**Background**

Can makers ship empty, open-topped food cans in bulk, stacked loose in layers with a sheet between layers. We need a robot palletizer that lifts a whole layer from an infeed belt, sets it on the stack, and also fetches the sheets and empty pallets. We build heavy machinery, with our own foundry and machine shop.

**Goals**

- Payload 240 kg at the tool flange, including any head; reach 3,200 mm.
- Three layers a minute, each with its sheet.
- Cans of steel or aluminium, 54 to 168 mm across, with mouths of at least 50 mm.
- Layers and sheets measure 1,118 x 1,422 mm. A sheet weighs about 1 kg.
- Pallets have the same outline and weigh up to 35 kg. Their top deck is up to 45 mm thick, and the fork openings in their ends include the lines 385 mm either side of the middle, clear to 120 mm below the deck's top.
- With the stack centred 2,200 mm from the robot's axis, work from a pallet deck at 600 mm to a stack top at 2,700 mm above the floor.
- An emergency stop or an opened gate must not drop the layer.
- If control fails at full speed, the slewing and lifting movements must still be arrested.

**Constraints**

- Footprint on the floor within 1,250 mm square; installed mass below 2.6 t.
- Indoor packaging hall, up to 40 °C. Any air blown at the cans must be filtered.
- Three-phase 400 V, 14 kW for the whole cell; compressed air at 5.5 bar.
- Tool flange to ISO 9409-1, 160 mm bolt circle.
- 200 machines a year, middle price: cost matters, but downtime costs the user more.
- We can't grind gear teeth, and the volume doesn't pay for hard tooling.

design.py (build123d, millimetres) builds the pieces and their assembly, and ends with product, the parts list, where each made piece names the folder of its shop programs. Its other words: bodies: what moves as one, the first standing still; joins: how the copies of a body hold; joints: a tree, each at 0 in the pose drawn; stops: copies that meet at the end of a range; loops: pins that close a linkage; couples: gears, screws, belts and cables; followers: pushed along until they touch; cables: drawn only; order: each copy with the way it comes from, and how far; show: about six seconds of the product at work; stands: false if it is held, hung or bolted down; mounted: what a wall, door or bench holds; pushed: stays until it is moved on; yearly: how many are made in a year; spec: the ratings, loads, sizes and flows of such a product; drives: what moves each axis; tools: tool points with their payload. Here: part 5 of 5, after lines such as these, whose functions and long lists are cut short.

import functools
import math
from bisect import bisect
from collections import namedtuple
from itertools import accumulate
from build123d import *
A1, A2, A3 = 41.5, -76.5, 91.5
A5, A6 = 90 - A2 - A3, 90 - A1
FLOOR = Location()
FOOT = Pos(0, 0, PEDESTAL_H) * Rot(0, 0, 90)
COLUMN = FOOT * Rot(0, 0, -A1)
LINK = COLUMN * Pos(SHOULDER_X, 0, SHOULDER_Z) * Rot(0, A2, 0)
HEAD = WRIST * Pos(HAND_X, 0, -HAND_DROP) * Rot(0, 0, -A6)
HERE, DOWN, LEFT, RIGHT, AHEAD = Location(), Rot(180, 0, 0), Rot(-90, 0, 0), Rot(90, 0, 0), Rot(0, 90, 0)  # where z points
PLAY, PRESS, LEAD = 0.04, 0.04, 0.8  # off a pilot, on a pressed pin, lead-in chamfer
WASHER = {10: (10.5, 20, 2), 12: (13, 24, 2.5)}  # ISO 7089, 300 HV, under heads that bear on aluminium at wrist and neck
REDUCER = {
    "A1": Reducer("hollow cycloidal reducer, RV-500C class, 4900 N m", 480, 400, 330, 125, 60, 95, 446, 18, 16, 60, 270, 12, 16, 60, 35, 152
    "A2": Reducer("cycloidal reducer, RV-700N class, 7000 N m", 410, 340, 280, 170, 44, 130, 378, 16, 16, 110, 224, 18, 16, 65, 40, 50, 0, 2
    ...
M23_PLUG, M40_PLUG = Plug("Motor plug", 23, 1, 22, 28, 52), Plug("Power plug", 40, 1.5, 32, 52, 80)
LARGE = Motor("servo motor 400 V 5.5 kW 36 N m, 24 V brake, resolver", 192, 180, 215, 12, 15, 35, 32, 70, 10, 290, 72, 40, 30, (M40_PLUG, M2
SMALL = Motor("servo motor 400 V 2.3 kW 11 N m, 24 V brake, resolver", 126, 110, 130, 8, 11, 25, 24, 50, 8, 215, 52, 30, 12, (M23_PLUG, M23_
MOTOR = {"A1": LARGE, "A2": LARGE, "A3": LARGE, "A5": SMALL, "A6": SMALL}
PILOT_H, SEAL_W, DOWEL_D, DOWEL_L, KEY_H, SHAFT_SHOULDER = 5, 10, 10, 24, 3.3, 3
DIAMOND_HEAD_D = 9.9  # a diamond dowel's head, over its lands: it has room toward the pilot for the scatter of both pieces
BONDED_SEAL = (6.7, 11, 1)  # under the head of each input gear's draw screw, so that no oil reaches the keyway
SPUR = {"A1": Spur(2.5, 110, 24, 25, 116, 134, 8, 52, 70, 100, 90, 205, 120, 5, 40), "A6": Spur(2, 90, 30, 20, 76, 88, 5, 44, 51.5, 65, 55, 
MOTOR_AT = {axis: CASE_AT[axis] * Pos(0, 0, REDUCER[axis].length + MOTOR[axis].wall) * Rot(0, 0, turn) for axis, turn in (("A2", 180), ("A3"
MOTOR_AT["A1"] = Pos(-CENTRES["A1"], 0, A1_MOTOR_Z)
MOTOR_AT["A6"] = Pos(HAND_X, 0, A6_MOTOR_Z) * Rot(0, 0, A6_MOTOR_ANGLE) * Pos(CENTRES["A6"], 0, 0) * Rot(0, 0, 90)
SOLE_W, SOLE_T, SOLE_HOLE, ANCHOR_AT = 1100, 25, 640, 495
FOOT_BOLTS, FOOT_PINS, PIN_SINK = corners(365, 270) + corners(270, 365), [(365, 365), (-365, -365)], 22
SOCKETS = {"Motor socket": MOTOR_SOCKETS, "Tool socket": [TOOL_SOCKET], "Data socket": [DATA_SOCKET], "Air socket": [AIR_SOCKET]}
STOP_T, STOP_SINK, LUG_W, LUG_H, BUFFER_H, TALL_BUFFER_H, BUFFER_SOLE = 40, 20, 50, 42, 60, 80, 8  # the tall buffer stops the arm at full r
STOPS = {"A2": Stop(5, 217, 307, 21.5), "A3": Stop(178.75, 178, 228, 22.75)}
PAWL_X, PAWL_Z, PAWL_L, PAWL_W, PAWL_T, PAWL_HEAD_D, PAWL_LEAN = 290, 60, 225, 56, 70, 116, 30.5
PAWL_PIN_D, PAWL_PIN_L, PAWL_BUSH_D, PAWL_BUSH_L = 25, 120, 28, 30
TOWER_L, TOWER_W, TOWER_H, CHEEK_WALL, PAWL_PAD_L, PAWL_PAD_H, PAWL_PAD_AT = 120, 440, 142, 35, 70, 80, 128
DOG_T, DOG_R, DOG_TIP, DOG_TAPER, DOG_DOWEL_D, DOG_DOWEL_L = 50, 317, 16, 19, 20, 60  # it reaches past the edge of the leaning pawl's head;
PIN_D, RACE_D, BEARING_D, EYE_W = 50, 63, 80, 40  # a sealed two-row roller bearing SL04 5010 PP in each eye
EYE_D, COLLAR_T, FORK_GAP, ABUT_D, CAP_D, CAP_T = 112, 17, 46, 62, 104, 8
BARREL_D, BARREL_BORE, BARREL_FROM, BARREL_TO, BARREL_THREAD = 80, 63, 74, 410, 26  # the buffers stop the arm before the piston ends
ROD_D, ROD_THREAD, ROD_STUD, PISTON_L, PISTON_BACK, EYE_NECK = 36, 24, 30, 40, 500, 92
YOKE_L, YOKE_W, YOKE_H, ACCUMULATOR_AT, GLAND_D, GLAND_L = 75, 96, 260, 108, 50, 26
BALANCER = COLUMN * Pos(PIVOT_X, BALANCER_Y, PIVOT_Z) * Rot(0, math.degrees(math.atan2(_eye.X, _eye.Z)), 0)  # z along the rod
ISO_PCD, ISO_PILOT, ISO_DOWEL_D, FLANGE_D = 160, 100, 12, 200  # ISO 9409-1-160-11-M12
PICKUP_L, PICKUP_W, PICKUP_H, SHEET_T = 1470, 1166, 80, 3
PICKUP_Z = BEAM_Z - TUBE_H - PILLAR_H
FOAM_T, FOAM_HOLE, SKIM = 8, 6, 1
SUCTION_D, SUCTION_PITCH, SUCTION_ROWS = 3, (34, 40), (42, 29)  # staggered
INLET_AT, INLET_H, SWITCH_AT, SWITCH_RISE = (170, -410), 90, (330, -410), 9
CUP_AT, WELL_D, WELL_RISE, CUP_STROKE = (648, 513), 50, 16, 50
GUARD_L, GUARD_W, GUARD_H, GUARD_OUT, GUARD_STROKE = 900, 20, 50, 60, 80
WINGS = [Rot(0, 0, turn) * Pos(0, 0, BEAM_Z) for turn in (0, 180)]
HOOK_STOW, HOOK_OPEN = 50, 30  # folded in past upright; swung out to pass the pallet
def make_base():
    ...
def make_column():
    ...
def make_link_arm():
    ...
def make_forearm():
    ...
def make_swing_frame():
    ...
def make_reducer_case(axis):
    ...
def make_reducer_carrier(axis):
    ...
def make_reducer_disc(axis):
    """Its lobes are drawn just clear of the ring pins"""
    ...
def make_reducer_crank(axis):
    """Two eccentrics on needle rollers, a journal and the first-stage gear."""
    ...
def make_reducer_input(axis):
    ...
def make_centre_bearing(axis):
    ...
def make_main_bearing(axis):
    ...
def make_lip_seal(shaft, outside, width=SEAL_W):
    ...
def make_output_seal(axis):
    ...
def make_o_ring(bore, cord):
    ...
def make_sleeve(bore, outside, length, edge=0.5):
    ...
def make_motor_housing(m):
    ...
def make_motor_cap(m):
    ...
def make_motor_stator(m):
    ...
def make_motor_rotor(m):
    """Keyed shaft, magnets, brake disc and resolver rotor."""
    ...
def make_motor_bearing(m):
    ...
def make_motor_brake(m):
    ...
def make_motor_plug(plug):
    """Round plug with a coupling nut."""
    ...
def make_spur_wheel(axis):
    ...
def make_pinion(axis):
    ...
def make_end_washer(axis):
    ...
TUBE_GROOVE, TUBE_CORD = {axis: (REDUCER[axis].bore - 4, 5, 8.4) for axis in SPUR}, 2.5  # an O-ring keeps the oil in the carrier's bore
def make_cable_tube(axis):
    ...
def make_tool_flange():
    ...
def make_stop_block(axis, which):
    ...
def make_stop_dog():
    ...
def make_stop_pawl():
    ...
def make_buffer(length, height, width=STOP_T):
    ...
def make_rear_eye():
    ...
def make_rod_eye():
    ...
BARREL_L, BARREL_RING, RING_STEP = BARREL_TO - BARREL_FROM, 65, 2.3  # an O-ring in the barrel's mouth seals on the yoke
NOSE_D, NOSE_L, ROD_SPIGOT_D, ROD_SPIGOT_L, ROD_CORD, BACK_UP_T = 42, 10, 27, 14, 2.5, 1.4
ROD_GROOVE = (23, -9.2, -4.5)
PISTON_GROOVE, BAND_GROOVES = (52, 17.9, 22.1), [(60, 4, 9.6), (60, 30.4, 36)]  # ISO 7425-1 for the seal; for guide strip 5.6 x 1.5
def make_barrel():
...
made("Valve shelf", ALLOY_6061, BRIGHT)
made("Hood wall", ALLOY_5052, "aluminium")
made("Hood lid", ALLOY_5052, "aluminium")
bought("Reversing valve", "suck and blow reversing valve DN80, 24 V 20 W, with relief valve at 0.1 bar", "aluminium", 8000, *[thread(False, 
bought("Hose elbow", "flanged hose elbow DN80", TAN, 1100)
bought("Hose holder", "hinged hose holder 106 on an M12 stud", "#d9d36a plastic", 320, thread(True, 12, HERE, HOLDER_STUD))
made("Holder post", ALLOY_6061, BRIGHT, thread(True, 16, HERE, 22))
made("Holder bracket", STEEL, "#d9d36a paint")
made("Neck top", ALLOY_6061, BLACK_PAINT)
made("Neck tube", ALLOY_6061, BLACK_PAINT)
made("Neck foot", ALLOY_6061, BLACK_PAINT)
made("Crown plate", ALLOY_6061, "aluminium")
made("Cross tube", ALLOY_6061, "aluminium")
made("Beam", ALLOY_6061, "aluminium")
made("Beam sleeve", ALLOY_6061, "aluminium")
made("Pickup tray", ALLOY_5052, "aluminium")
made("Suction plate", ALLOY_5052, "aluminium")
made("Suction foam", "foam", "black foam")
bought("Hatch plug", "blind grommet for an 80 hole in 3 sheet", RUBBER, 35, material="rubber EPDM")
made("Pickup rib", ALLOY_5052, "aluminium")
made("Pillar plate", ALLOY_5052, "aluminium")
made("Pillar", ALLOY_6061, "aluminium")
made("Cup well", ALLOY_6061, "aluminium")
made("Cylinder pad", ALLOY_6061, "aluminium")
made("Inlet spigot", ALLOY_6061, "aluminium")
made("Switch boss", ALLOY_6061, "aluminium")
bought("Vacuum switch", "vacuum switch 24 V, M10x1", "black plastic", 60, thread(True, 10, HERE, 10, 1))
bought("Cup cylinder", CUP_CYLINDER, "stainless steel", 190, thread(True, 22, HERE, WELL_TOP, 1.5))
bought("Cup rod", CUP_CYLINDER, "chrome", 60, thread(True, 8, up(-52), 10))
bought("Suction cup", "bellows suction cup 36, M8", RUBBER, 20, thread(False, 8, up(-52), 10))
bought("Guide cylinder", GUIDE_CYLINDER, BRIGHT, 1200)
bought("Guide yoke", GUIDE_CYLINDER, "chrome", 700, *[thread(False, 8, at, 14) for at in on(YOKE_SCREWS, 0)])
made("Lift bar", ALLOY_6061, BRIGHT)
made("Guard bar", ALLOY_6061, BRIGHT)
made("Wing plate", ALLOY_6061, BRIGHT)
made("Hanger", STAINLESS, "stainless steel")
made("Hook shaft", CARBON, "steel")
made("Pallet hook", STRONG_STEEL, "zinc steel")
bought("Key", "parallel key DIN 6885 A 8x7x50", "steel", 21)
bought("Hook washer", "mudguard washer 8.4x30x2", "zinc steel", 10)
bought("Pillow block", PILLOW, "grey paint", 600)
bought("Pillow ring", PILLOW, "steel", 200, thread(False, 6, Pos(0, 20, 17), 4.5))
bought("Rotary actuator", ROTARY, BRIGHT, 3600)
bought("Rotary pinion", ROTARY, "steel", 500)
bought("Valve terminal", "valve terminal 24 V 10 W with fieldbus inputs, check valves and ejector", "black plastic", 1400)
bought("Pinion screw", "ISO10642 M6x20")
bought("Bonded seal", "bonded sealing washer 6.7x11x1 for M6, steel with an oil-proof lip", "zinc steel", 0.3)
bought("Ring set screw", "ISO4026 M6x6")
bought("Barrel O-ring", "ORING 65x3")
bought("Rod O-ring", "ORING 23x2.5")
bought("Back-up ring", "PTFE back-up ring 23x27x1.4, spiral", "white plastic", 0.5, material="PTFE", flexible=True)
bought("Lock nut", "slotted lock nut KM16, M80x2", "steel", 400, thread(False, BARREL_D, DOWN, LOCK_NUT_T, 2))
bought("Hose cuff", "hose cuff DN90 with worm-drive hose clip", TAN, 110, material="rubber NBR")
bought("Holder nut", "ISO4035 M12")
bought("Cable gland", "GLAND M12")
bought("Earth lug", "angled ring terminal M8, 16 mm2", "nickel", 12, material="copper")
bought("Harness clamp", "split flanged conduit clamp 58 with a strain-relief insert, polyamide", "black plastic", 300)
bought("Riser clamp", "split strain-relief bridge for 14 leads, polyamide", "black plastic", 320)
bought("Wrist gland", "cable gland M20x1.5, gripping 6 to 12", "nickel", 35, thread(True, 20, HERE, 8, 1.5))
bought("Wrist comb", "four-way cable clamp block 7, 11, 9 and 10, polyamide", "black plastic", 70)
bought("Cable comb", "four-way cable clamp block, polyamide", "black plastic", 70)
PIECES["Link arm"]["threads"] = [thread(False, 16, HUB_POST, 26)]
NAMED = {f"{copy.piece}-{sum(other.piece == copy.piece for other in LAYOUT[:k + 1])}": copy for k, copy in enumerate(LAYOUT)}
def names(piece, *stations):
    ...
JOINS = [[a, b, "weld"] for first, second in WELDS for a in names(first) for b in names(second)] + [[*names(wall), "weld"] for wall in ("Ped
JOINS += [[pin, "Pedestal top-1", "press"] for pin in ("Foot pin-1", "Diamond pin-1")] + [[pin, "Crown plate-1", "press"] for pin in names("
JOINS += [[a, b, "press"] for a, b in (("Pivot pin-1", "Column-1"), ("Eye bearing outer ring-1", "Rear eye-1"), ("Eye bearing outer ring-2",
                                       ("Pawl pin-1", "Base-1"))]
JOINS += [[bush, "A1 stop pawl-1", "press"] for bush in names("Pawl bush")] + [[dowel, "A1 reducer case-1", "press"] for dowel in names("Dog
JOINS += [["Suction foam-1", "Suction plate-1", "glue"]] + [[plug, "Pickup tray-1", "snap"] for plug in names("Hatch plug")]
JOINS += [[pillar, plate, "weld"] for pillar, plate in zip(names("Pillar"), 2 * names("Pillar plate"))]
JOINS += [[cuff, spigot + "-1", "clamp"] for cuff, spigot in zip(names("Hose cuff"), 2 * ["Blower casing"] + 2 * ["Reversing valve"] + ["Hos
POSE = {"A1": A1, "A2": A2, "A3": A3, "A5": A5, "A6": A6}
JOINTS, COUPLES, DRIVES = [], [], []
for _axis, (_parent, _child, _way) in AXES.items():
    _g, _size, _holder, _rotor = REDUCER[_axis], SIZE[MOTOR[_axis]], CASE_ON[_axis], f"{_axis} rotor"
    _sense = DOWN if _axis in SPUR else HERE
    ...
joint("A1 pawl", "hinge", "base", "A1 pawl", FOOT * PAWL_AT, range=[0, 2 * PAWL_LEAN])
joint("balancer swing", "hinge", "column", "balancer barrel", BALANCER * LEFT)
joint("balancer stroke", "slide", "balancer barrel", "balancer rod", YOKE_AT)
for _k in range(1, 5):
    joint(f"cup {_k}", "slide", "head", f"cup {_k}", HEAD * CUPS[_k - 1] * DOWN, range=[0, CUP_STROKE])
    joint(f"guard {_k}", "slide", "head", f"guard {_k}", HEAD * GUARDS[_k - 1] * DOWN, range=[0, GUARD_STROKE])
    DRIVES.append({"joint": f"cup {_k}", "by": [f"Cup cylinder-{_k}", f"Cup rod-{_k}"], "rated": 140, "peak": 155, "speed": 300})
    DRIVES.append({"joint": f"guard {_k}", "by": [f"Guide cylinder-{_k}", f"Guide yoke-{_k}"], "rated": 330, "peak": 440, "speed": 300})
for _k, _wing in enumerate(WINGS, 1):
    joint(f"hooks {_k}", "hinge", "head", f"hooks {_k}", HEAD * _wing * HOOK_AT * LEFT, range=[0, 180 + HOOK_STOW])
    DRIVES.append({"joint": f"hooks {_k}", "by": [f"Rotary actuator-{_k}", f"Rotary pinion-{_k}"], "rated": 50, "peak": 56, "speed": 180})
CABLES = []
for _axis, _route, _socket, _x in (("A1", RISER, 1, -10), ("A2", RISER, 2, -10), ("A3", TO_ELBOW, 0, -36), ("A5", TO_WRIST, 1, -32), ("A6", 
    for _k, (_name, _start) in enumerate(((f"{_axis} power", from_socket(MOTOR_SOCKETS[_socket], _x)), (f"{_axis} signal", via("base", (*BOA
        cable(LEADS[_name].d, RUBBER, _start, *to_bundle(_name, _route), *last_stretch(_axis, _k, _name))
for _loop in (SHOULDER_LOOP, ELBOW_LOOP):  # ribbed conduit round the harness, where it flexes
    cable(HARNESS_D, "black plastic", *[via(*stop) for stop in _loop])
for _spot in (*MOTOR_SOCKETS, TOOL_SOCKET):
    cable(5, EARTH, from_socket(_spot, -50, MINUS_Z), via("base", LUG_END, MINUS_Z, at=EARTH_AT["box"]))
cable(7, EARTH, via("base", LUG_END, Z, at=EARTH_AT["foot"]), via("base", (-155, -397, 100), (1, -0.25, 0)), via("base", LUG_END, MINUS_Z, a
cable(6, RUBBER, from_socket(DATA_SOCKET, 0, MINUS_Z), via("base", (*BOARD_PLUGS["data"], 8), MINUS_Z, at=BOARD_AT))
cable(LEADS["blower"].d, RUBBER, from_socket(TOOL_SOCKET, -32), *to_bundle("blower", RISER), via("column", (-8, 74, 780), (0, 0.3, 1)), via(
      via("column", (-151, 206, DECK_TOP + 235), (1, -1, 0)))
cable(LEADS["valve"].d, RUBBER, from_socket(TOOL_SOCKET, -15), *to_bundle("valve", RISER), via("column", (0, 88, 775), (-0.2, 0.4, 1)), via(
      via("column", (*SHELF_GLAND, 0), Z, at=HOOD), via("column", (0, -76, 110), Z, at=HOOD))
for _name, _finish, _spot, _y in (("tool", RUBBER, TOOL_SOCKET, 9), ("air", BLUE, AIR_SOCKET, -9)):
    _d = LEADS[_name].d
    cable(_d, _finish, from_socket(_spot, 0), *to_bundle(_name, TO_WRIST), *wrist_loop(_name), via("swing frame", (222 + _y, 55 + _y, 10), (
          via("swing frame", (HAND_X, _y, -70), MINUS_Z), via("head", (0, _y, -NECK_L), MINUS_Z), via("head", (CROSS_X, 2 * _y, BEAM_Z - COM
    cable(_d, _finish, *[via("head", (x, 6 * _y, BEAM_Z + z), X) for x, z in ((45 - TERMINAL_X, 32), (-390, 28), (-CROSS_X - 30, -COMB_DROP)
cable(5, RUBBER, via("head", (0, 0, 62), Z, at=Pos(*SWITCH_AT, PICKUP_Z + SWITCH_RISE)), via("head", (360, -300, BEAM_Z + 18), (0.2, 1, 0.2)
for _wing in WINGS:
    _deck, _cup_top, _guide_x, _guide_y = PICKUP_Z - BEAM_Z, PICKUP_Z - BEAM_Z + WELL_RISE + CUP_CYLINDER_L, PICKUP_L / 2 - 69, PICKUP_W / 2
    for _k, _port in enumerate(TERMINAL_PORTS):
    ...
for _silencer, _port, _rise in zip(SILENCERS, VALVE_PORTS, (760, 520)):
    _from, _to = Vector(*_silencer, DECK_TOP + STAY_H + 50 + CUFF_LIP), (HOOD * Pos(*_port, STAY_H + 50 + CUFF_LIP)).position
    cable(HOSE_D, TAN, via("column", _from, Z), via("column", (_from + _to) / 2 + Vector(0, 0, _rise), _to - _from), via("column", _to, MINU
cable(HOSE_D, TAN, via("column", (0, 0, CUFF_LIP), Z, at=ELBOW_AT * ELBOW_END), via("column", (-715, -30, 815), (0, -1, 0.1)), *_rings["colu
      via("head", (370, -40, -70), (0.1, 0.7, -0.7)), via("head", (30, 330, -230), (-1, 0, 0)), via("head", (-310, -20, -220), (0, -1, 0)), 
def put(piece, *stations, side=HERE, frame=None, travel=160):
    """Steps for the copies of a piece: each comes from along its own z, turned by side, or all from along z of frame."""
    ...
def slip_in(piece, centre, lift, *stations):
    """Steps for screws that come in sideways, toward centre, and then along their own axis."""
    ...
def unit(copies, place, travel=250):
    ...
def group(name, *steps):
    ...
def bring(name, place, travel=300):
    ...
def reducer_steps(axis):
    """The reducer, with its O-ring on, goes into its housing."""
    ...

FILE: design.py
def motor_steps(axis):
    size, outward = SIZE[MOTOR[axis]], FRAME[CASE_ON[axis]] * MOTOR_AT[axis]
    steps = unit([name for part in MOTOR_PARTS for name in names(f"{size} motor {part}", axis)], outward, 300)
    gearing = (put(f"{axis} pinion", side=DOWN) + put(f"{axis} end washer") + put("Pinion screw", axis) if axis in SPUR
               else put(f"{axis} input gear", side=DOWN) + put("Bonded seal", axis) + put("Screw M6x20", axis))
    return (put(f"{size} input seal", axis, side=DOWN, travel=250) + group(f"{axis} motor", steps, gearing, put("Power plug", axis, travel=30), put("Motor plug", axis))
            + bring(f"{axis} motor", outward, 500) + put(f"{size} motor screw", axis, travel=400))


def hook_steps(k):
    station, shaft = f"hooks {k}", HEAD * WINGS[k - 1] * HOOK_AT
    steps = [put("Hook shaft", station), put("Key", station), unit([f"Rotary actuator-{k}", f"Rotary pinion-{k}"], shaft * LEFT)]
    for n, side in ((2 * k - 1, LEFT), (2 * k, RIGHT)):
        steps += [unit([f"Pillow block-{n}", f"Pillow ring-{n}"], shaft * side), unit([f"Pallet hook-{n}"], shaft * side)]
    return (group(station, *steps, put("Ring set screw", station), put("Hook washer", station), put("Screw M8x20", station)) + bring(station, HEAD, 150)
            + put("Screw M10x25", station) + put("Valve terminal", station) + put("Screw M6x20", station))


def clamp_steps(body):
    return put("Harness clamp", body) + put("Screw M6x20", body)


def eye_bearing(station):
    return unit(names("Eye bearing outer ring", station) + names("Eye bearing inner ring", station), COLUMN * LEFT)


def one_by_one(piece, place, travel=250):
    return [step for name in names(piece) for step in unit([name], place, travel)]


GUARD_NAMES = [f"guard {k}" for k in range(1, 5)]
ORDER = sum([
    put("Pedestal sole"), one_by_one("Pedestal wall", FLOOR, 1800), put("Pedestal top"), put("Anchor bolt"), put("Foot pin"), put("Diamond pin"),
    group("turntable", put("Column"), reducer_steps("A1"),
          group("base", put("Base"), put("Diamond dowel", "A1 hub"), put("Entry frame", travel=60), put("Screw M5x25", travel=60), put("Earth lug", "box"), put("Screw M8x12", "box"), put("Board spacer"), put("Resolver board"), put("Screw M4x8", "board"),
                put("Lid gasket"), put("Box lid"), put("Screw M6x16", "lid"), *[put(socket) for socket in SOCKETS], put("Screw M4x8", "lid"),
                put("Pawl pad", frame=FLOOR), put("Screw M6x20", "pawl", travel=100), group("pawl", put("A1 stop pawl"), put("Pawl bush", side=DOWN)), bring("pawl", FLOOR), put("Pawl pin")),
          bring("base", DOWN), put("A1 hub screw", travel=300), put("Riser clamp", travel=420), put("Screw M8x90", travel=420)),
    bring("turntable", FLOOR), put("Foot washer"), slip_in("Foot bolt", FOOT, 90), put("Earth lug", "foot", "pedestal"), put("Screw M8x12", "foot", "pedestal"),
    motor_steps("A1"), reducer_steps("A2"), motor_steps("A2"), put("Pivot pin"), put("Screw M8x20", "pivot"), clamp_steps("column"),
    group("link arm", put("Link arm"), put("Diamond dowel", "A2 hub", "A3 hub"), clamp_steps("link arm")),
    bring("link arm", LINK * RIGHT), put("A2 hub screw", travel=250),
    group("balancer", put("Yoke"), put("Rod gland"), put("Gland circlip"),
          group("piston", put("Piston rod"), put("Rod O-ring", side=DOWN), [{"put": names("Back-up ring"), "in_place": "wound"}],
                put("Piston", side=DOWN), put("Piston seal", side=DOWN), [{"put": names("Guide band"), "in_place": "wound"}]), bring("piston", BALANCER * DOWN, 450),
          put("Barrel O-ring", side=DOWN, travel=380), put("Barrel", side=DOWN, travel=380), put("Lock nut"), put("Rear eye", side=DOWN), put("Rod eye", side=DOWN), eye_bearing("pivot"), eye_bearing("eye"), put("Eye shim"),
          put("Accumulator", travel=40), put("Burst plug"), put("Pressure gauge"), put("Charging valve"), put("Oil plug", "yoke")),  # it is fitted without pressure, then filled, bled and charged
    [bring("balancer", COLUMN * RIGHT)[0] | {"turn": {"at": point(BALANCER), "axis": way(COLUMN * LEFT), "angle": 14}}],
    put("Eye pin", side=DOWN, travel=200), put("Screw M8x20", "eye"), put("Pin cap"), put("Screw M12x30", "pivot"),
    group("forearm", put("Forearm"), clamp_steps("forearm"), put("Wrist gland"),
          reducer_steps("A3"), reducer_steps("A5"), motor_steps("A3"), motor_steps("A5"), put("Holder bracket"), put("Screw M8x20", "bracket")), bring("forearm", LINK * LEFT), put("A3 hub screw", travel=250),
    group("wrist", put("Swing frame"), put("Diamond dowel", "A5 hub"), put("Wrist comb", side=DOWN, travel=40), put("Screw M5x45", travel=60), reducer_steps("A6"), motor_steps("A6"),
          group("flange", put("Tool flange"), put("Diamond dowel", "A6 hub"), put("Tool dowel")), bring("flange", DOWN), put("A6 hub screw")),
    bring("wrist", LINK * RIGHT, 60), put("Washer M12", "A5"), put("A5 hub screw"),
    put("Outrigger"), put("Deck spacer"), group("deck", put("Blower deck"), put("Post", "stay foot"), put("Screw M10x30", "stay foot")), bring("deck", FLOOR), put("Screw M12x160", travel=200), put("Screw M12x30", "deck"),
    unit(["Blower casing-1", "Blower motor-1"], FLOOR, 500), put("Screw M10x25", "blower", travel=30), put("Stay plate"), put("Screw M10x25", "stay"), put("Inlet filter", travel=420),
    group("valve", put("Valve shelf"), put("Cable gland"), put("Post", "hood foot"), put("Screw M10x25", "hood foot"), put("Reversing valve", travel=500), put("Hose elbow", side=DOWN), put("Screw M8x35", travel=250),
          group("hood", put("Hood lid"), one_by_one("Hood wall", DOWN, 500)), bring("hood", FLOOR, 550), put("Screw M10x25", "hood")), bring("valve", FLOOR), put("Screw M10x20"),
    put("Holder post"), put("Hose holder", travel=40), put("Holder nut", travel=20),
    group("neck", put("Neck top"), put("Neck tube", side=DOWN), put("Neck foot", side=DOWN)), bring("neck", DOWN), put("Washer M12", "neck", travel=380), put("Screw M12x40", travel=400),
    group("head", put("Pickup tray"), put("Pillar plate"), put("Pillar"), put("Pickup rib", frame=DOWN), put("Suction plate", side=DOWN), put("Cup well"), put("Cylinder pad"), put("Inlet spigot"), put("Switch boss"),
          put("Suction foam", side=DOWN), put("Hatch plug"), put("Vacuum switch", travel=30),
          *[unit([f"Cup cylinder-{k}", f"Cup rod-{k}"], FLOOR) + unit([f"Guide cylinder-{k}", f"Guide yoke-{k}"], FLOOR) for k in range(1, 5)], put("Suction cup", side=DOWN), put("Screw M6x20", *GUARD_NAMES),
          group("frame", put("Crown plate"), put("Cross tube", side=DOWN), put("Beam", side=DOWN), put("Dowel", "neck"), put("Cable comb", side=DOWN), put("Screw M5x40")), bring("frame", FLOOR), put("Beam sleeve"), put("Wing plate", travel=250), put("Screw M10x90"),
          *[group(guard, put("Guard bar", guard), put("Hanger", guard)) + bring(guard, DOWN, 350) for guard in GUARD_NAMES], hook_steps(1), hook_steps(2), put("Lift bar"), put("Screw M8x20", *GUARD_NAMES)),
    bring("head", DOWN), slip_in("Washer M10", HEAD, 260), slip_in("Screw M10x35", HEAD, 260), put("Hose cuff", travel=50),
], [])




def work(seconds, **tools):
    return {"move": {j["name"]: value for tool, value in tools.items() for j in JOINTS if j["name"].startswith(tool)}, "seconds": seconds}


def reach(a1, a2, a3, a6, seconds, **tools):
    angles = {"A1": a1, "A2": a2, "A3": a3, "A5": 90 - a2 - a3, "A6": a6}
    return {"move": {axis: angles[axis] - POSE[axis] for axis in POSE} | work(seconds, **tools)["move"], "seconds": seconds}


HOOKS_SHUT = 180 + HOOK_STOW
SHOW = [reach(A1, -42, 108, A6, 1.2, guard=GUARD_STROKE), reach(A1, -72, 82, A6, 1.1), reach(0, -72, 80, 90, 0.9), reach(0, -70, 98, 90, 0.6, guard=0), reach(0, -84, 84, 90, 0.6),
        reach(-85, -60, 95, -5, 1.3, cup=CUP_STROKE), reach(-145, -70, 90, 55, 1.3, cup=0, hooks=HOOKS_SHUT - HOOK_OPEN), reach(-145, -25, 112, 55, 1.2),
        work(0.3, hooks=HOOKS_SHUT), work(0.3, guard=GUARD_STROKE), reach(-145, -80, 88, 55, 1.2), reach(0, -70, 98, 90, 2.2),
        work(0.3, guard=0), work(0.3, hooks=HOOKS_SHUT - HOOK_OPEN), reach(A1, A2, A3, A6, 1.3, hooks=0)]

if __name__ == "__main__":
    assembly = Compound(children=[
        *each("Pedestal sole", make_pedestal_sole()),  # Pedestal sole
        *each("Pedestal wall", make_pedestal_wall()),  # Pedestal wall
        *each("Pedestal top", make_pedestal_top()),  # Pedestal top
        *each("Anchor bolt", make_hex_bolt(24, SOLE_T, 36, 15)),  # Anchor bolt
        *each("Foot pin", make_sleeve(0, 20, 50, 2)),  # Foot pin
        *each("Diamond pin", make_diamond_pin(20, 50, PIN_SINK, PRESS)),  # Diamond pin
        *each("Base", make_base()),  # Base
        *each("Foot washer", make_sleeve(25, 44, 4, 0.1)),  # Foot washer
        *each("Foot bolt", make_hex_bolt(24, 65, 36, 15)),  # Foot bolt
        *each("Box lid", make_box_lid()),  # Box lid
        *each("Lid gasket", make_lid_gasket()),  # Lid gasket
        *each("Entry frame", make_entry_frame()),  # Entry frame
        *each("Motor socket", make_oblong_socket()),  # Motor socket
        *each("Tool socket", make_oblong_socket()),  # Tool socket
        *each("Data socket", make_round_socket()),  # Data socket
        *each("Air socket", make_round_socket(8)),  # Air socket
        *each("Resolver board", make_resolver_board()),  # Resolver board
        *each("Board spacer", make_board_spacer()),  # Board spacer
        *each("Column", make_column()),  # Column
        *each("Link arm", make_link_arm()),  # Link arm
        *each("Forearm", make_forearm()),  # Forearm
        *each("Swing frame", make_swing_frame()),  # Swing frame
        *each("Tool flange", make_tool_flange()),  # Tool flange
        *each("A1 reducer case", make_reducer_case("A1")),  # A1 reducer case
        *each("A1 carrier", make_reducer_carrier("A1")),  # A1 carrier
        *each("A1 cycloid disc", make_reducer_disc("A1")),  # A1 cycloid disc
        *each("A1 crank", make_reducer_crank("A1")),  # A1 crank
        *each("A1 input gear", make_reducer_input("A1")),  # A1 input gear
        *each("A1 main bearing", make_main_bearing("A1")),  # A1 main bearing
        *each("A1 output seal", make_output_seal("A1")),  # A1 output seal
        *each("A1 O-ring", make_o_ring(REDUCER["A1"].body - 5, 3)),  # A1 O-ring
        *each("A1 case screw", make_screw(REDUCER["A1"].case_m, REDUCER["A1"].case_screw)),  # A1 case screw
        *each("A1 hub screw", make_screw(REDUCER["A1"].out_m, REDUCER["A1"].out_screw)),  # A1 hub screw
        *each("A1 centre bearing", make_centre_bearing("A1")),  # A1 centre bearing
        *each("A1 spur wheel", make_spur_wheel("A1")),  # A1 spur wheel
        *each("A1 pinion", make_pinion("A1")),  # A1 pinion
        *each("A1 end washer", make_end_washer("A1")),  # A1 end washer
        *each("A1 cable tube", make_cable_tube("A1")),  # A1 cable tube
        *each("A1 wheel screw", make_screw(8, 35)),  # A1 wheel screw
        *each("A1 tube O-ring", make_o_ring(TUBE_GROOVE["A1"][0], TUBE_CORD)),  # A1 tube O-ring
        *each("A1 tube seal", make_lip_seal(SPUR["A1"].tube, SPUR["A1"].seal)),  # A1 tube seal
        *each("A1 stop dog", make_stop_dog()),  # A1 stop dog
        *each("A1 stop screw", make_screw(16, 120)),  # A1 stop screw
        *each("Dog dowel", make_sleeve(0, DOG_DOWEL_D + PRESS / 2, DOG_DOWEL_L, 1.5)),  # Dog dowel
        *each("A1 stop pawl", make_stop_pawl()),  # A1 stop pawl
        *each("Pawl pin", make_sleeve(0, PAWL_PIN_D + PRESS, PAWL_PIN_L, 2)),  # Pawl pin
        *each("Pawl bush", make_sleeve(PAWL_PIN_D + PRESS + 2 * PLAY, PAWL_BUSH_D + PRESS, PAWL_BUSH_L)),  # Pawl bush
        *each("Pawl pad", make_buffer(PAWL_PAD_L, PAWL_PAD_H, PAWL_T)),  # Pawl pad
        *each("A2 reducer case", make_reducer_case("A2")),  # A2 reducer case
        *each("A2 carrier", make_reducer_carrier("A2")),  # A2 carrier
        *each("A2 cycloid disc", make_reducer_disc("A2")),  # A2 cycloid disc
        *each("A2 crank", make_reducer_crank("A2")),  # A2 crank
        *each("A2 input gear", make_reducer_input("A2")),  # A2 input gear
        *each("A2 main bearing", make_main_bearing("A2")),  # A2 main bearing
        *each("A2 output seal", make_output_seal("A2")),  # A2 output seal
        *each("A2 O-ring", make_o_ring(REDUCER["A2"].body - 5, 3)),  # A2 O-ring
        *each("A2 case screw", make_screw(REDUCER["A2"].case_m, REDUCER["A2"].case_screw)),  # A2 case screw
        *each("A2 hub screw", make_screw(REDUCER["A2"].out_m, REDUCER["A2"].out_screw)),  # A2 hub screw
        *each("A2 stop block", make_stop_block("A2", "stop block")),  # A2 stop block
        *each("A2 back stop block", make_stop_block("A2", "back stop block")),  # A2 back stop block
        *each("A2 stop screw", make_screw(16, 130)),  # A2 stop screw
        *each("A3 reducer case", make_reducer_case("A3")),  # A3 reducer case
        *each("A3 carrier", make_reducer_carrier("A3")),  # A3 carrier
        *each("A3 cycloid disc", make_reducer_disc("A3")),  # A3 cycloid disc
        *each("A3 crank", make_reducer_crank("A3")),  # A3 crank
        *each("A3 input gear", make_reducer_input("A3")),  # A3 input gear
        *each("A3 main bearing", make_main_bearing("A3")),  # A3 main bearing
        *each("A3 output seal", make_output_seal("A3")),  # A3 output seal
        *each("A3 O-ring", make_o_ring(REDUCER["A3"].body - 5, 3)),  # A3 O-ring
        *each("A3 case screw", make_screw(REDUCER["A3"].case_m, REDUCER["A3"].case_screw)),  # A3 case screw
        *each("A3 hub screw", make_screw(REDUCER["A3"].out_m, REDUCER["A3"].out_screw)),  # A3 hub screw
        *each("A3 stop block", make_stop_block("A3", "stop block")),  # A3 stop block
        *each("A3 back stop block", make_stop_block("A3", "back stop block")),  # A3 back stop block
        *each("A3 stop screw", make_screw(12, 100)),  # A3 stop screw
        *each("A5 reducer case", make_reducer_case("A5")),  # A5 reducer case
        *each("A5 carrier", make_reducer_carrier("A5")),  # A5 carrier
        *each("A5 cycloid disc", make_reducer_disc("A5")),  # A5 cycloid disc
        *each("A5 crank", make_reducer_crank("A5")),  # A5 crank
        *each("A5 input gear", make_reducer_input("A5")),  # A5 input gear
        *each("A5 main bearing", make_main_bearing("A5")),  # A5 main bearing
        *each("A5 output seal", make_output_seal("A5")),  # A5 output seal
        *each("A5 O-ring", make_o_ring(REDUCER["A5"].body - 5, 3)),  # A5 O-ring
        *each("A5 case screw", make_screw(REDUCER["A5"].case_m, REDUCER["A5"].case_screw)),  # A5 case screw
        *each("A5 hub screw", make_screw(REDUCER["A5"].out_m, REDUCER["A5"].out_screw)),  # A5 hub screw
        *each("A6 reducer case", make_reducer_case("A6")),  # A6 reducer case
        *each("A6 carrier", make_reducer_carrier("A6")),  # A6 carrier
        *each("A6 cycloid disc", make_reducer_disc("A6")),  # A6 cycloid disc
        *each("A6 crank", make_reducer_crank("A6")),  # A6 crank
        *each("A6 input gear", make_reducer_input("A6")),  # A6 input gear
        *each("A6 main bearing", make_main_bearing("A6")),  # A6 main bearing
        *each("A6 output seal", make_output_seal("A6")),  # A6 output seal
        *each("A6 O-ring", make_o_ring(REDUCER["A6"].body - 5, 3)),  # A6 O-ring
        *each("A6 case screw", make_screw(REDUCER["A6"].case_m, REDUCER["A6"].case_screw)),  # A6 case screw
        *each("A6 hub screw", make_screw(REDUCER["A6"].out_m, REDUCER["A6"].out_screw)),  # A6 hub screw
        *each("A6 centre bearing", make_centre_bearing("A6")),  # A6 centre bearing
        *each("A6 spur wheel", make_spur_wheel("A6")),  # A6 spur wheel
        *each("A6 pinion", make_pinion("A6")),  # A6 pinion
        *each("A6 end washer", make_end_washer("A6")),  # A6 end washer
        *each("A6 cable tube", make_cable_tube("A6")),  # A6 cable tube
        *each("A6 wheel screw", make_screw(5, 30)),  # A6 wheel screw
        *each("A6 tube O-ring", make_o_ring(TUBE_GROOVE["A6"][0], TUBE_CORD)),  # A6 tube O-ring
        *each("A6 tube seal", make_lip_seal(SPUR["A6"].tube, SPUR["A6"].seal)),  # A6 tube seal
        *each("Large motor housing", make_motor_housing(LARGE)),  # Large motor housing
        *each("Large motor cap", make_motor_cap(LARGE)),  # Large motor cap
        *each("Large motor stator", make_motor_stator(LARGE)),  # Large motor stator
        *each("Large motor rotor", make_motor_rotor(LARGE)),  # Large motor rotor
        *each("Large motor bearing", make_motor_bearing(LARGE)),  # Large motor bearing
        *each("Large motor brake", make_motor_brake(LARGE)),  # Large motor brake
        *each("Large motor resolver", make_sleeve(33, 52, 18)),  # Large motor resolver
        *each("Large motor screw", make_screw(LARGE.m, LARGE.screw)),  # Large motor screw
        *each("Large input seal", make_lip_seal(REDUCER["A2"].sun, LARGE.seal)),  # Large input seal
        *each("Small motor housing", make_motor_housing(SMALL)),  # Small motor housing
        *each("Small motor cap", make_motor_cap(SMALL)),  # Small motor cap
        *each("Small motor stator", make_motor_stator(SMALL)),  # Small motor stator
        *each("Small motor rotor", make_motor_rotor(SMALL)),  # Small motor rotor
        *each("Small motor bearing", make_motor_bearing(SMALL)),  # Small motor bearing
        *each("Small motor brake", make_motor_brake(SMALL)),  # Small motor brake
        *each("Small motor resolver", make_sleeve(33, 52, 18)),  # Small motor resolver
        *each("Small motor screw", make_screw(SMALL.m, SMALL.screw)),  # Small motor screw
        *each("Small input seal", make_lip_seal(REDUCER["A5"].sun, SMALL.seal)),  # Small input seal
        *each("Motor plug", make_motor_plug(M23_PLUG)),  # Motor plug
        *each("Power plug", make_motor_plug(M40_PLUG)),  # Power plug
        *each("Dowel", make_sleeve(0, DOWEL_D, DOWEL_L, 1)),  # Dowel
        *each("Diamond dowel", make_diamond_pin(DOWEL_D, DOWEL_L, DOWEL_L / 2, PRESS / 2, DIAMOND_HEAD_D)),  # Diamond dowel

        *each("Tool dowel", make_sleeve(0, ISO_DOWEL_D, DOWEL_L, 1.2)),  # Tool dowel
        *each("Washer M10", make_sleeve(*WASHER[10], 0.1)),  # Washer M10
        *each("Washer M12", make_sleeve(*WASHER[12], 0.1)),  # Washer M12
        *each("Oil plug", make_hex_bolt(14, 10, 17, 7)),  # Oil plug
        *each("Buffer", make_buffer(STOPS["A2"].outer - STOPS["A2"].inner, BUFFER_H)),  # Buffer
        *each("Tall buffer", make_buffer(STOPS["A2"].outer - STOPS["A2"].inner, TALL_BUFFER_H)),  # Tall buffer
        *each("Small buffer", make_buffer(STOPS["A3"].outer - STOPS["A3"].inner, BUFFER_H)),  # Small buffer
        *each("Rear eye", make_rear_eye()),  # Rear eye
        *each("Barrel", make_barrel()),  # Barrel
        *each("Yoke", make_yoke()),  # Yoke
        *each("Piston", make_piston()),  # Piston
        *each("Piston rod", make_piston_rod()),  # Piston rod
        *each("Rod eye", make_rod_eye()),  # Rod eye
        *each("Pivot pin", make_pivot_pin()),  # Pivot pin
        *each("Eye pin", make_eye_pin()),  # Eye pin
        *each("Pin cap", make_pin_cap()),  # Pin cap
        *each("Eye bearing outer ring", make_sleeve(RACE_D + PLAY, BEARING_D + PRESS, EYE_W)),  # Eye bearing outer ring
        *each("Eye bearing inner ring", make_sleeve(PIN_D, RACE_D, EYE_W)),  # Eye bearing inner ring
        *each("Eye shim", make_sleeve(PIN_D + 0.1, 62, (FORK_GAP - EYE_W) / 2 - 0.1, 0.2)),  # Eye shim
        *each("Rod gland", make_sleeve(ROD_D + SLIP, GLAND_D + PRESS, GLAND_L)),  # Rod gland
        *each("Gland circlip", make_gland_circlip()),  # Gland circlip
        *each("Piston seal", make_piston_ring(PISTON_GROOVE, BARREL_BORE + 1.6)),  # Piston seal
        *each("Guide band", make_piston_ring(BAND_GROOVES[0], BARREL_BORE - PLAY)),  # Guide band
        *each("Accumulator", make_accumulator()),  # Accumulator
        *each("Pressure gauge", make_pressure_gauge()),  # Pressure gauge
        *each("Charging valve", make_charging_valve()),  # Charging valve
        *each("Burst plug", make_hex_bolt(14, 10, 17, 7)),  # Burst plug
        *each("Blower deck", make_blower_deck()),  # Blower deck
        *each("Deck spacer", make_deck_spacer()),  # Deck spacer
        *each("Outrigger", make_outrigger()),  # Outrigger
        *each("Blower casing", make_blower_casing()),  # Blower casing
        *each("Blower motor", make_blower_motor()),  # Blower motor
        *each("Inlet filter", make_inlet_filter()),  # Inlet filter
        *each("Post", make_post()),  # Post
        *each("Stay plate", make_stay_plate()),  # Stay plate
        *each("Valve shelf", make_valve_shelf()),  # Valve shelf
        *each("Hood wall", make_hood_wall()),  # Hood wall
        *each("Hood lid", make_hood_lid()),  # Hood lid
        *each("Reversing valve", make_reversing_valve()),  # Reversing valve
        *each("Hose elbow", make_hose_elbow()),  # Hose elbow
        *each("Hose holder", make_hose_holder()),  # Hose holder
        *each("Holder post", make_holder_post()),  # Holder post
        *each("Holder bracket", make_holder_bracket()),  # Holder bracket
        *each("Neck top", make_neck_top()),  # Neck top
        *each("Neck tube", make_neck_tube()),  # Neck tube
        *each("Neck foot", make_neck_foot()),  # Neck foot
        *each("Crown plate", make_crown_plate()),  # Crown plate
        *each("Cross tube", make_cross_tube()),  # Cross tube
        *each("Beam", make_beam()),  # Beam
        *each("Beam sleeve", make_beam_sleeve()),  # Beam sleeve
        *each("Pickup tray", make_pickup_tray()),  # Pickup tray
        *each("Suction plate", make_suction_plate()),  # Suction plate
        *each("Suction foam", make_suction_foam()),  # Suction foam
        *each("Hatch plug", make_hatch_plug()),  # Hatch plug
        *each("Pickup rib", make_pickup_rib()),  # Pickup rib
        *each("Pillar plate", make_pillar_plate()),  # Pillar plate
        *each("Pillar", make_pillar()),  # Pillar
        *each("Cup well", make_cup_well()),  # Cup well
        *each("Cylinder pad", make_cylinder_pad()),  # Cylinder pad
        *each("Inlet spigot", make_inlet_spigot()),  # Inlet spigot
        *each("Switch boss", make_switch_boss()),  # Switch boss
        *each("Vacuum switch", make_vacuum_switch()),  # Vacuum switch
        *each("Cup cylinder", make_cup_cylinder()),  # Cup cylinder
        *each("Cup rod", make_cup_rod()),  # Cup rod
        *each("Suction cup", make_suction_cup()),  # Suction cup
        *each("Guide cylinder", make_guide_cylinder()),  # Guide cylinder
        *each("Guide yoke", make_guide_yoke()),  # Guide yoke
        *each("Lift bar", make_lift_bar()),  # Lift bar
        *each("Guard bar", make_guard_bar()),  # Guard bar
        *each("Wing plate", make_wing_plate()),  # Wing plate
        *each("Hanger", make_hanger()),  # Hanger
        *each("Hook shaft", make_hook_shaft()),  # Hook shaft
        *each("Pallet hook", make_pallet_hook()),  # Pallet hook
        *each("Key", make_key()),  # Key
        *each("Hook washer", make_sleeve(8.4, 30, 2, 0.1)),  # Hook washer
        *each("Pillow block", make_pillow_block()),  # Pillow block
        *each("Pillow ring", make_pillow_ring()),  # Pillow ring
        *each("Rotary actuator", make_rotary_actuator()),  # Rotary actuator
        *each("Rotary pinion", make_rotary_pinion()),  # Rotary pinion
        *each("Valve terminal", make_valve_terminal()),  # Valve terminal
        *each("Pinion screw", make_sunk_screw(6, 20)),  # Pinion screw
        *each("Bonded seal", make_sleeve(*BONDED_SEAL, 0.1)),  # Bonded seal
        *each("Ring set screw", make_set_screw(6, 6)),  # Ring set screw
        *each("Barrel O-ring", make_o_ring(BARREL_RING, 3)),  # Barrel O-ring
        *each("Rod O-ring", make_o_ring(ROD_GROOVE[0], ROD_CORD)),  # Rod O-ring
        *each("Back-up ring", make_sleeve(ROD_GROOVE[0], ROD_SPIGOT_D, BACK_UP_T, 0.1)),  # Back-up ring
        *each("Lock nut", make_lock_nut()),  # Lock nut
        *each("Hose cuff", make_hose_cuff()),  # Hose cuff
        *each("Holder nut", make_thin_nut()),  # Holder nut
        *each("Cable gland", make_cable_gland(12, 15, 6)),  # Cable gland
        *each("Wrist gland", make_cable_gland(20, 24, 11)),  # Wrist gland
        *each("Earth lug", make_earth_lug()),  # Earth lug
        *each("Harness clamp", make_harness_clamp()),  # Harness clamp
        *each("Riser clamp", make_riser_clamp()),  # Riser clamp
        *each("Cable comb", make_cable_comb("air", "air", "tool", "tool")),  # Cable comb
        *each("Wrist comb", make_cable_comb(*WRIST_LEADS)),  # Wrist comb
        *each("Screw M4x8", make_screw(4, 8)),  # Screw M4x8
        *each("Screw M5x25", make_screw(5, 25)),  # Screw M5x25
        *each("Screw M5x40", make_screw(5, 40)),  # Screw M5x40
        *each("Screw M5x45", make_screw(5, 45)),  # Screw M5x45
        *each("Screw M6x16", make_screw(6, 16)),  # Screw M6x16
        *each("Screw M6x20", make_screw(6, 20)),  # Screw M6x20
        *each("Screw M8x12", make_screw(8, 12)),  # Screw M8x12
        *each("Screw M8x20", make_screw(8, 20)),  # Screw M8x20
        *each("Screw M8x35", make_screw(8, 35)),  # Screw M8x35
        *each("Screw M8x90", make_screw(8, 90)),  # Screw M8x90
        *each("Screw M10x20", make_screw(10, 20)),  # Screw M10x20
        *each("Screw M10x25", make_screw(10, 25)),  # Screw M10x25
        *each("Screw M10x30", make_screw(10, 30)),  # Screw M10x30
        *each("Screw M10x35", make_screw(10, 35)),  # Screw M10x35
        *each("Screw M10x90", make_screw(10, 90)),  # Screw M10x90
        *each("Screw M12x30", make_screw(12, 30)),  # Screw M12x30
        *each("Screw M12x40", make_screw(12, 40)),  # Screw M12x40
        *each("Screw M12x160", make_screw(12, 160)),  # Screw M12x160
    ])

product = {
    "name": "Five-axis can palletizing robot on its pedestal, with a vacuum layer head",
    "yearly": 200,
    "pieces": PIECES,
    "bodies": {body: [name for name, copy in NAMED.items() if copy.body == body] for body in dict.fromkeys(copy.body for copy in LAYOUT)},
    "joins": JOINS,
    "joints": JOINTS,
    "loops": [{"between": ["balancer rod", "link arm"], "at": point(ROD_AT), "axis": way(LINK * LEFT)}],
    "stops": [{"joint": "A1 pawl", "at": at, "between": ["A1 stop pawl-1", pad]} for at, pad in zip((0, 2 * PAWL_LEAN), names("Pawl pad"))],
    "followers": [{"joint": "A1 pawl", "between": ["A1 stop pawl-1", "A1 stop dog-1"], "pushed": True}],
    "couples": COUPLES,
    "drives": DRIVES,
    "tools": [{"on": "Tool flange-1", "at": point(HEAD), "payload_kg": 240}],  # the flange's rating; the head counts within it, not on top of it
    "cables": CABLES,
    "order": ORDER,
    "show": SHOW,
    "stands": False,
    "mounted": ["Pedestal sole-1", *names("Anchor bolt")],  # the anchors go on into the floor
    "spec": {"grams": 2300000, "volts": 400, "watts": 14000,  # the whole cell's power; the arm's 1,103 kg, and estimated: pedestal 900, head 161, blower set 140
             "mates": [["Tool flange-1", f"PCD {ISO_PCD}"]],
             "loads": [{"in": "Barrel-1", "bar": 280}, {"on": "Tool flange-1", "newtons": 2350, "way": [0, 0, -1]}],
             "flows": [{"of": "air", "bar": 0.1, "in": point(HEAD * Pos(-SUCTION_PITCH[0] / 2, 0, PICKUP_Z - PICKUP_H - FOAM_T + 1)), "out": point(HEAD * Pos(*INLET_AT, PICKUP_Z + INLET_H - 5)), "bore": 2.5},  # 0.1 bar under the atmosphere, not over it
                       {"of": "oil", "bar": 280, "in": point(YOKE_AT * Pos(ROD_D / 2 + 6, 0, 0)), "out": point(YOKE_AT * Pos(ACCUMULATOR_AT, 0, -40)), "bore": 5}]},
}
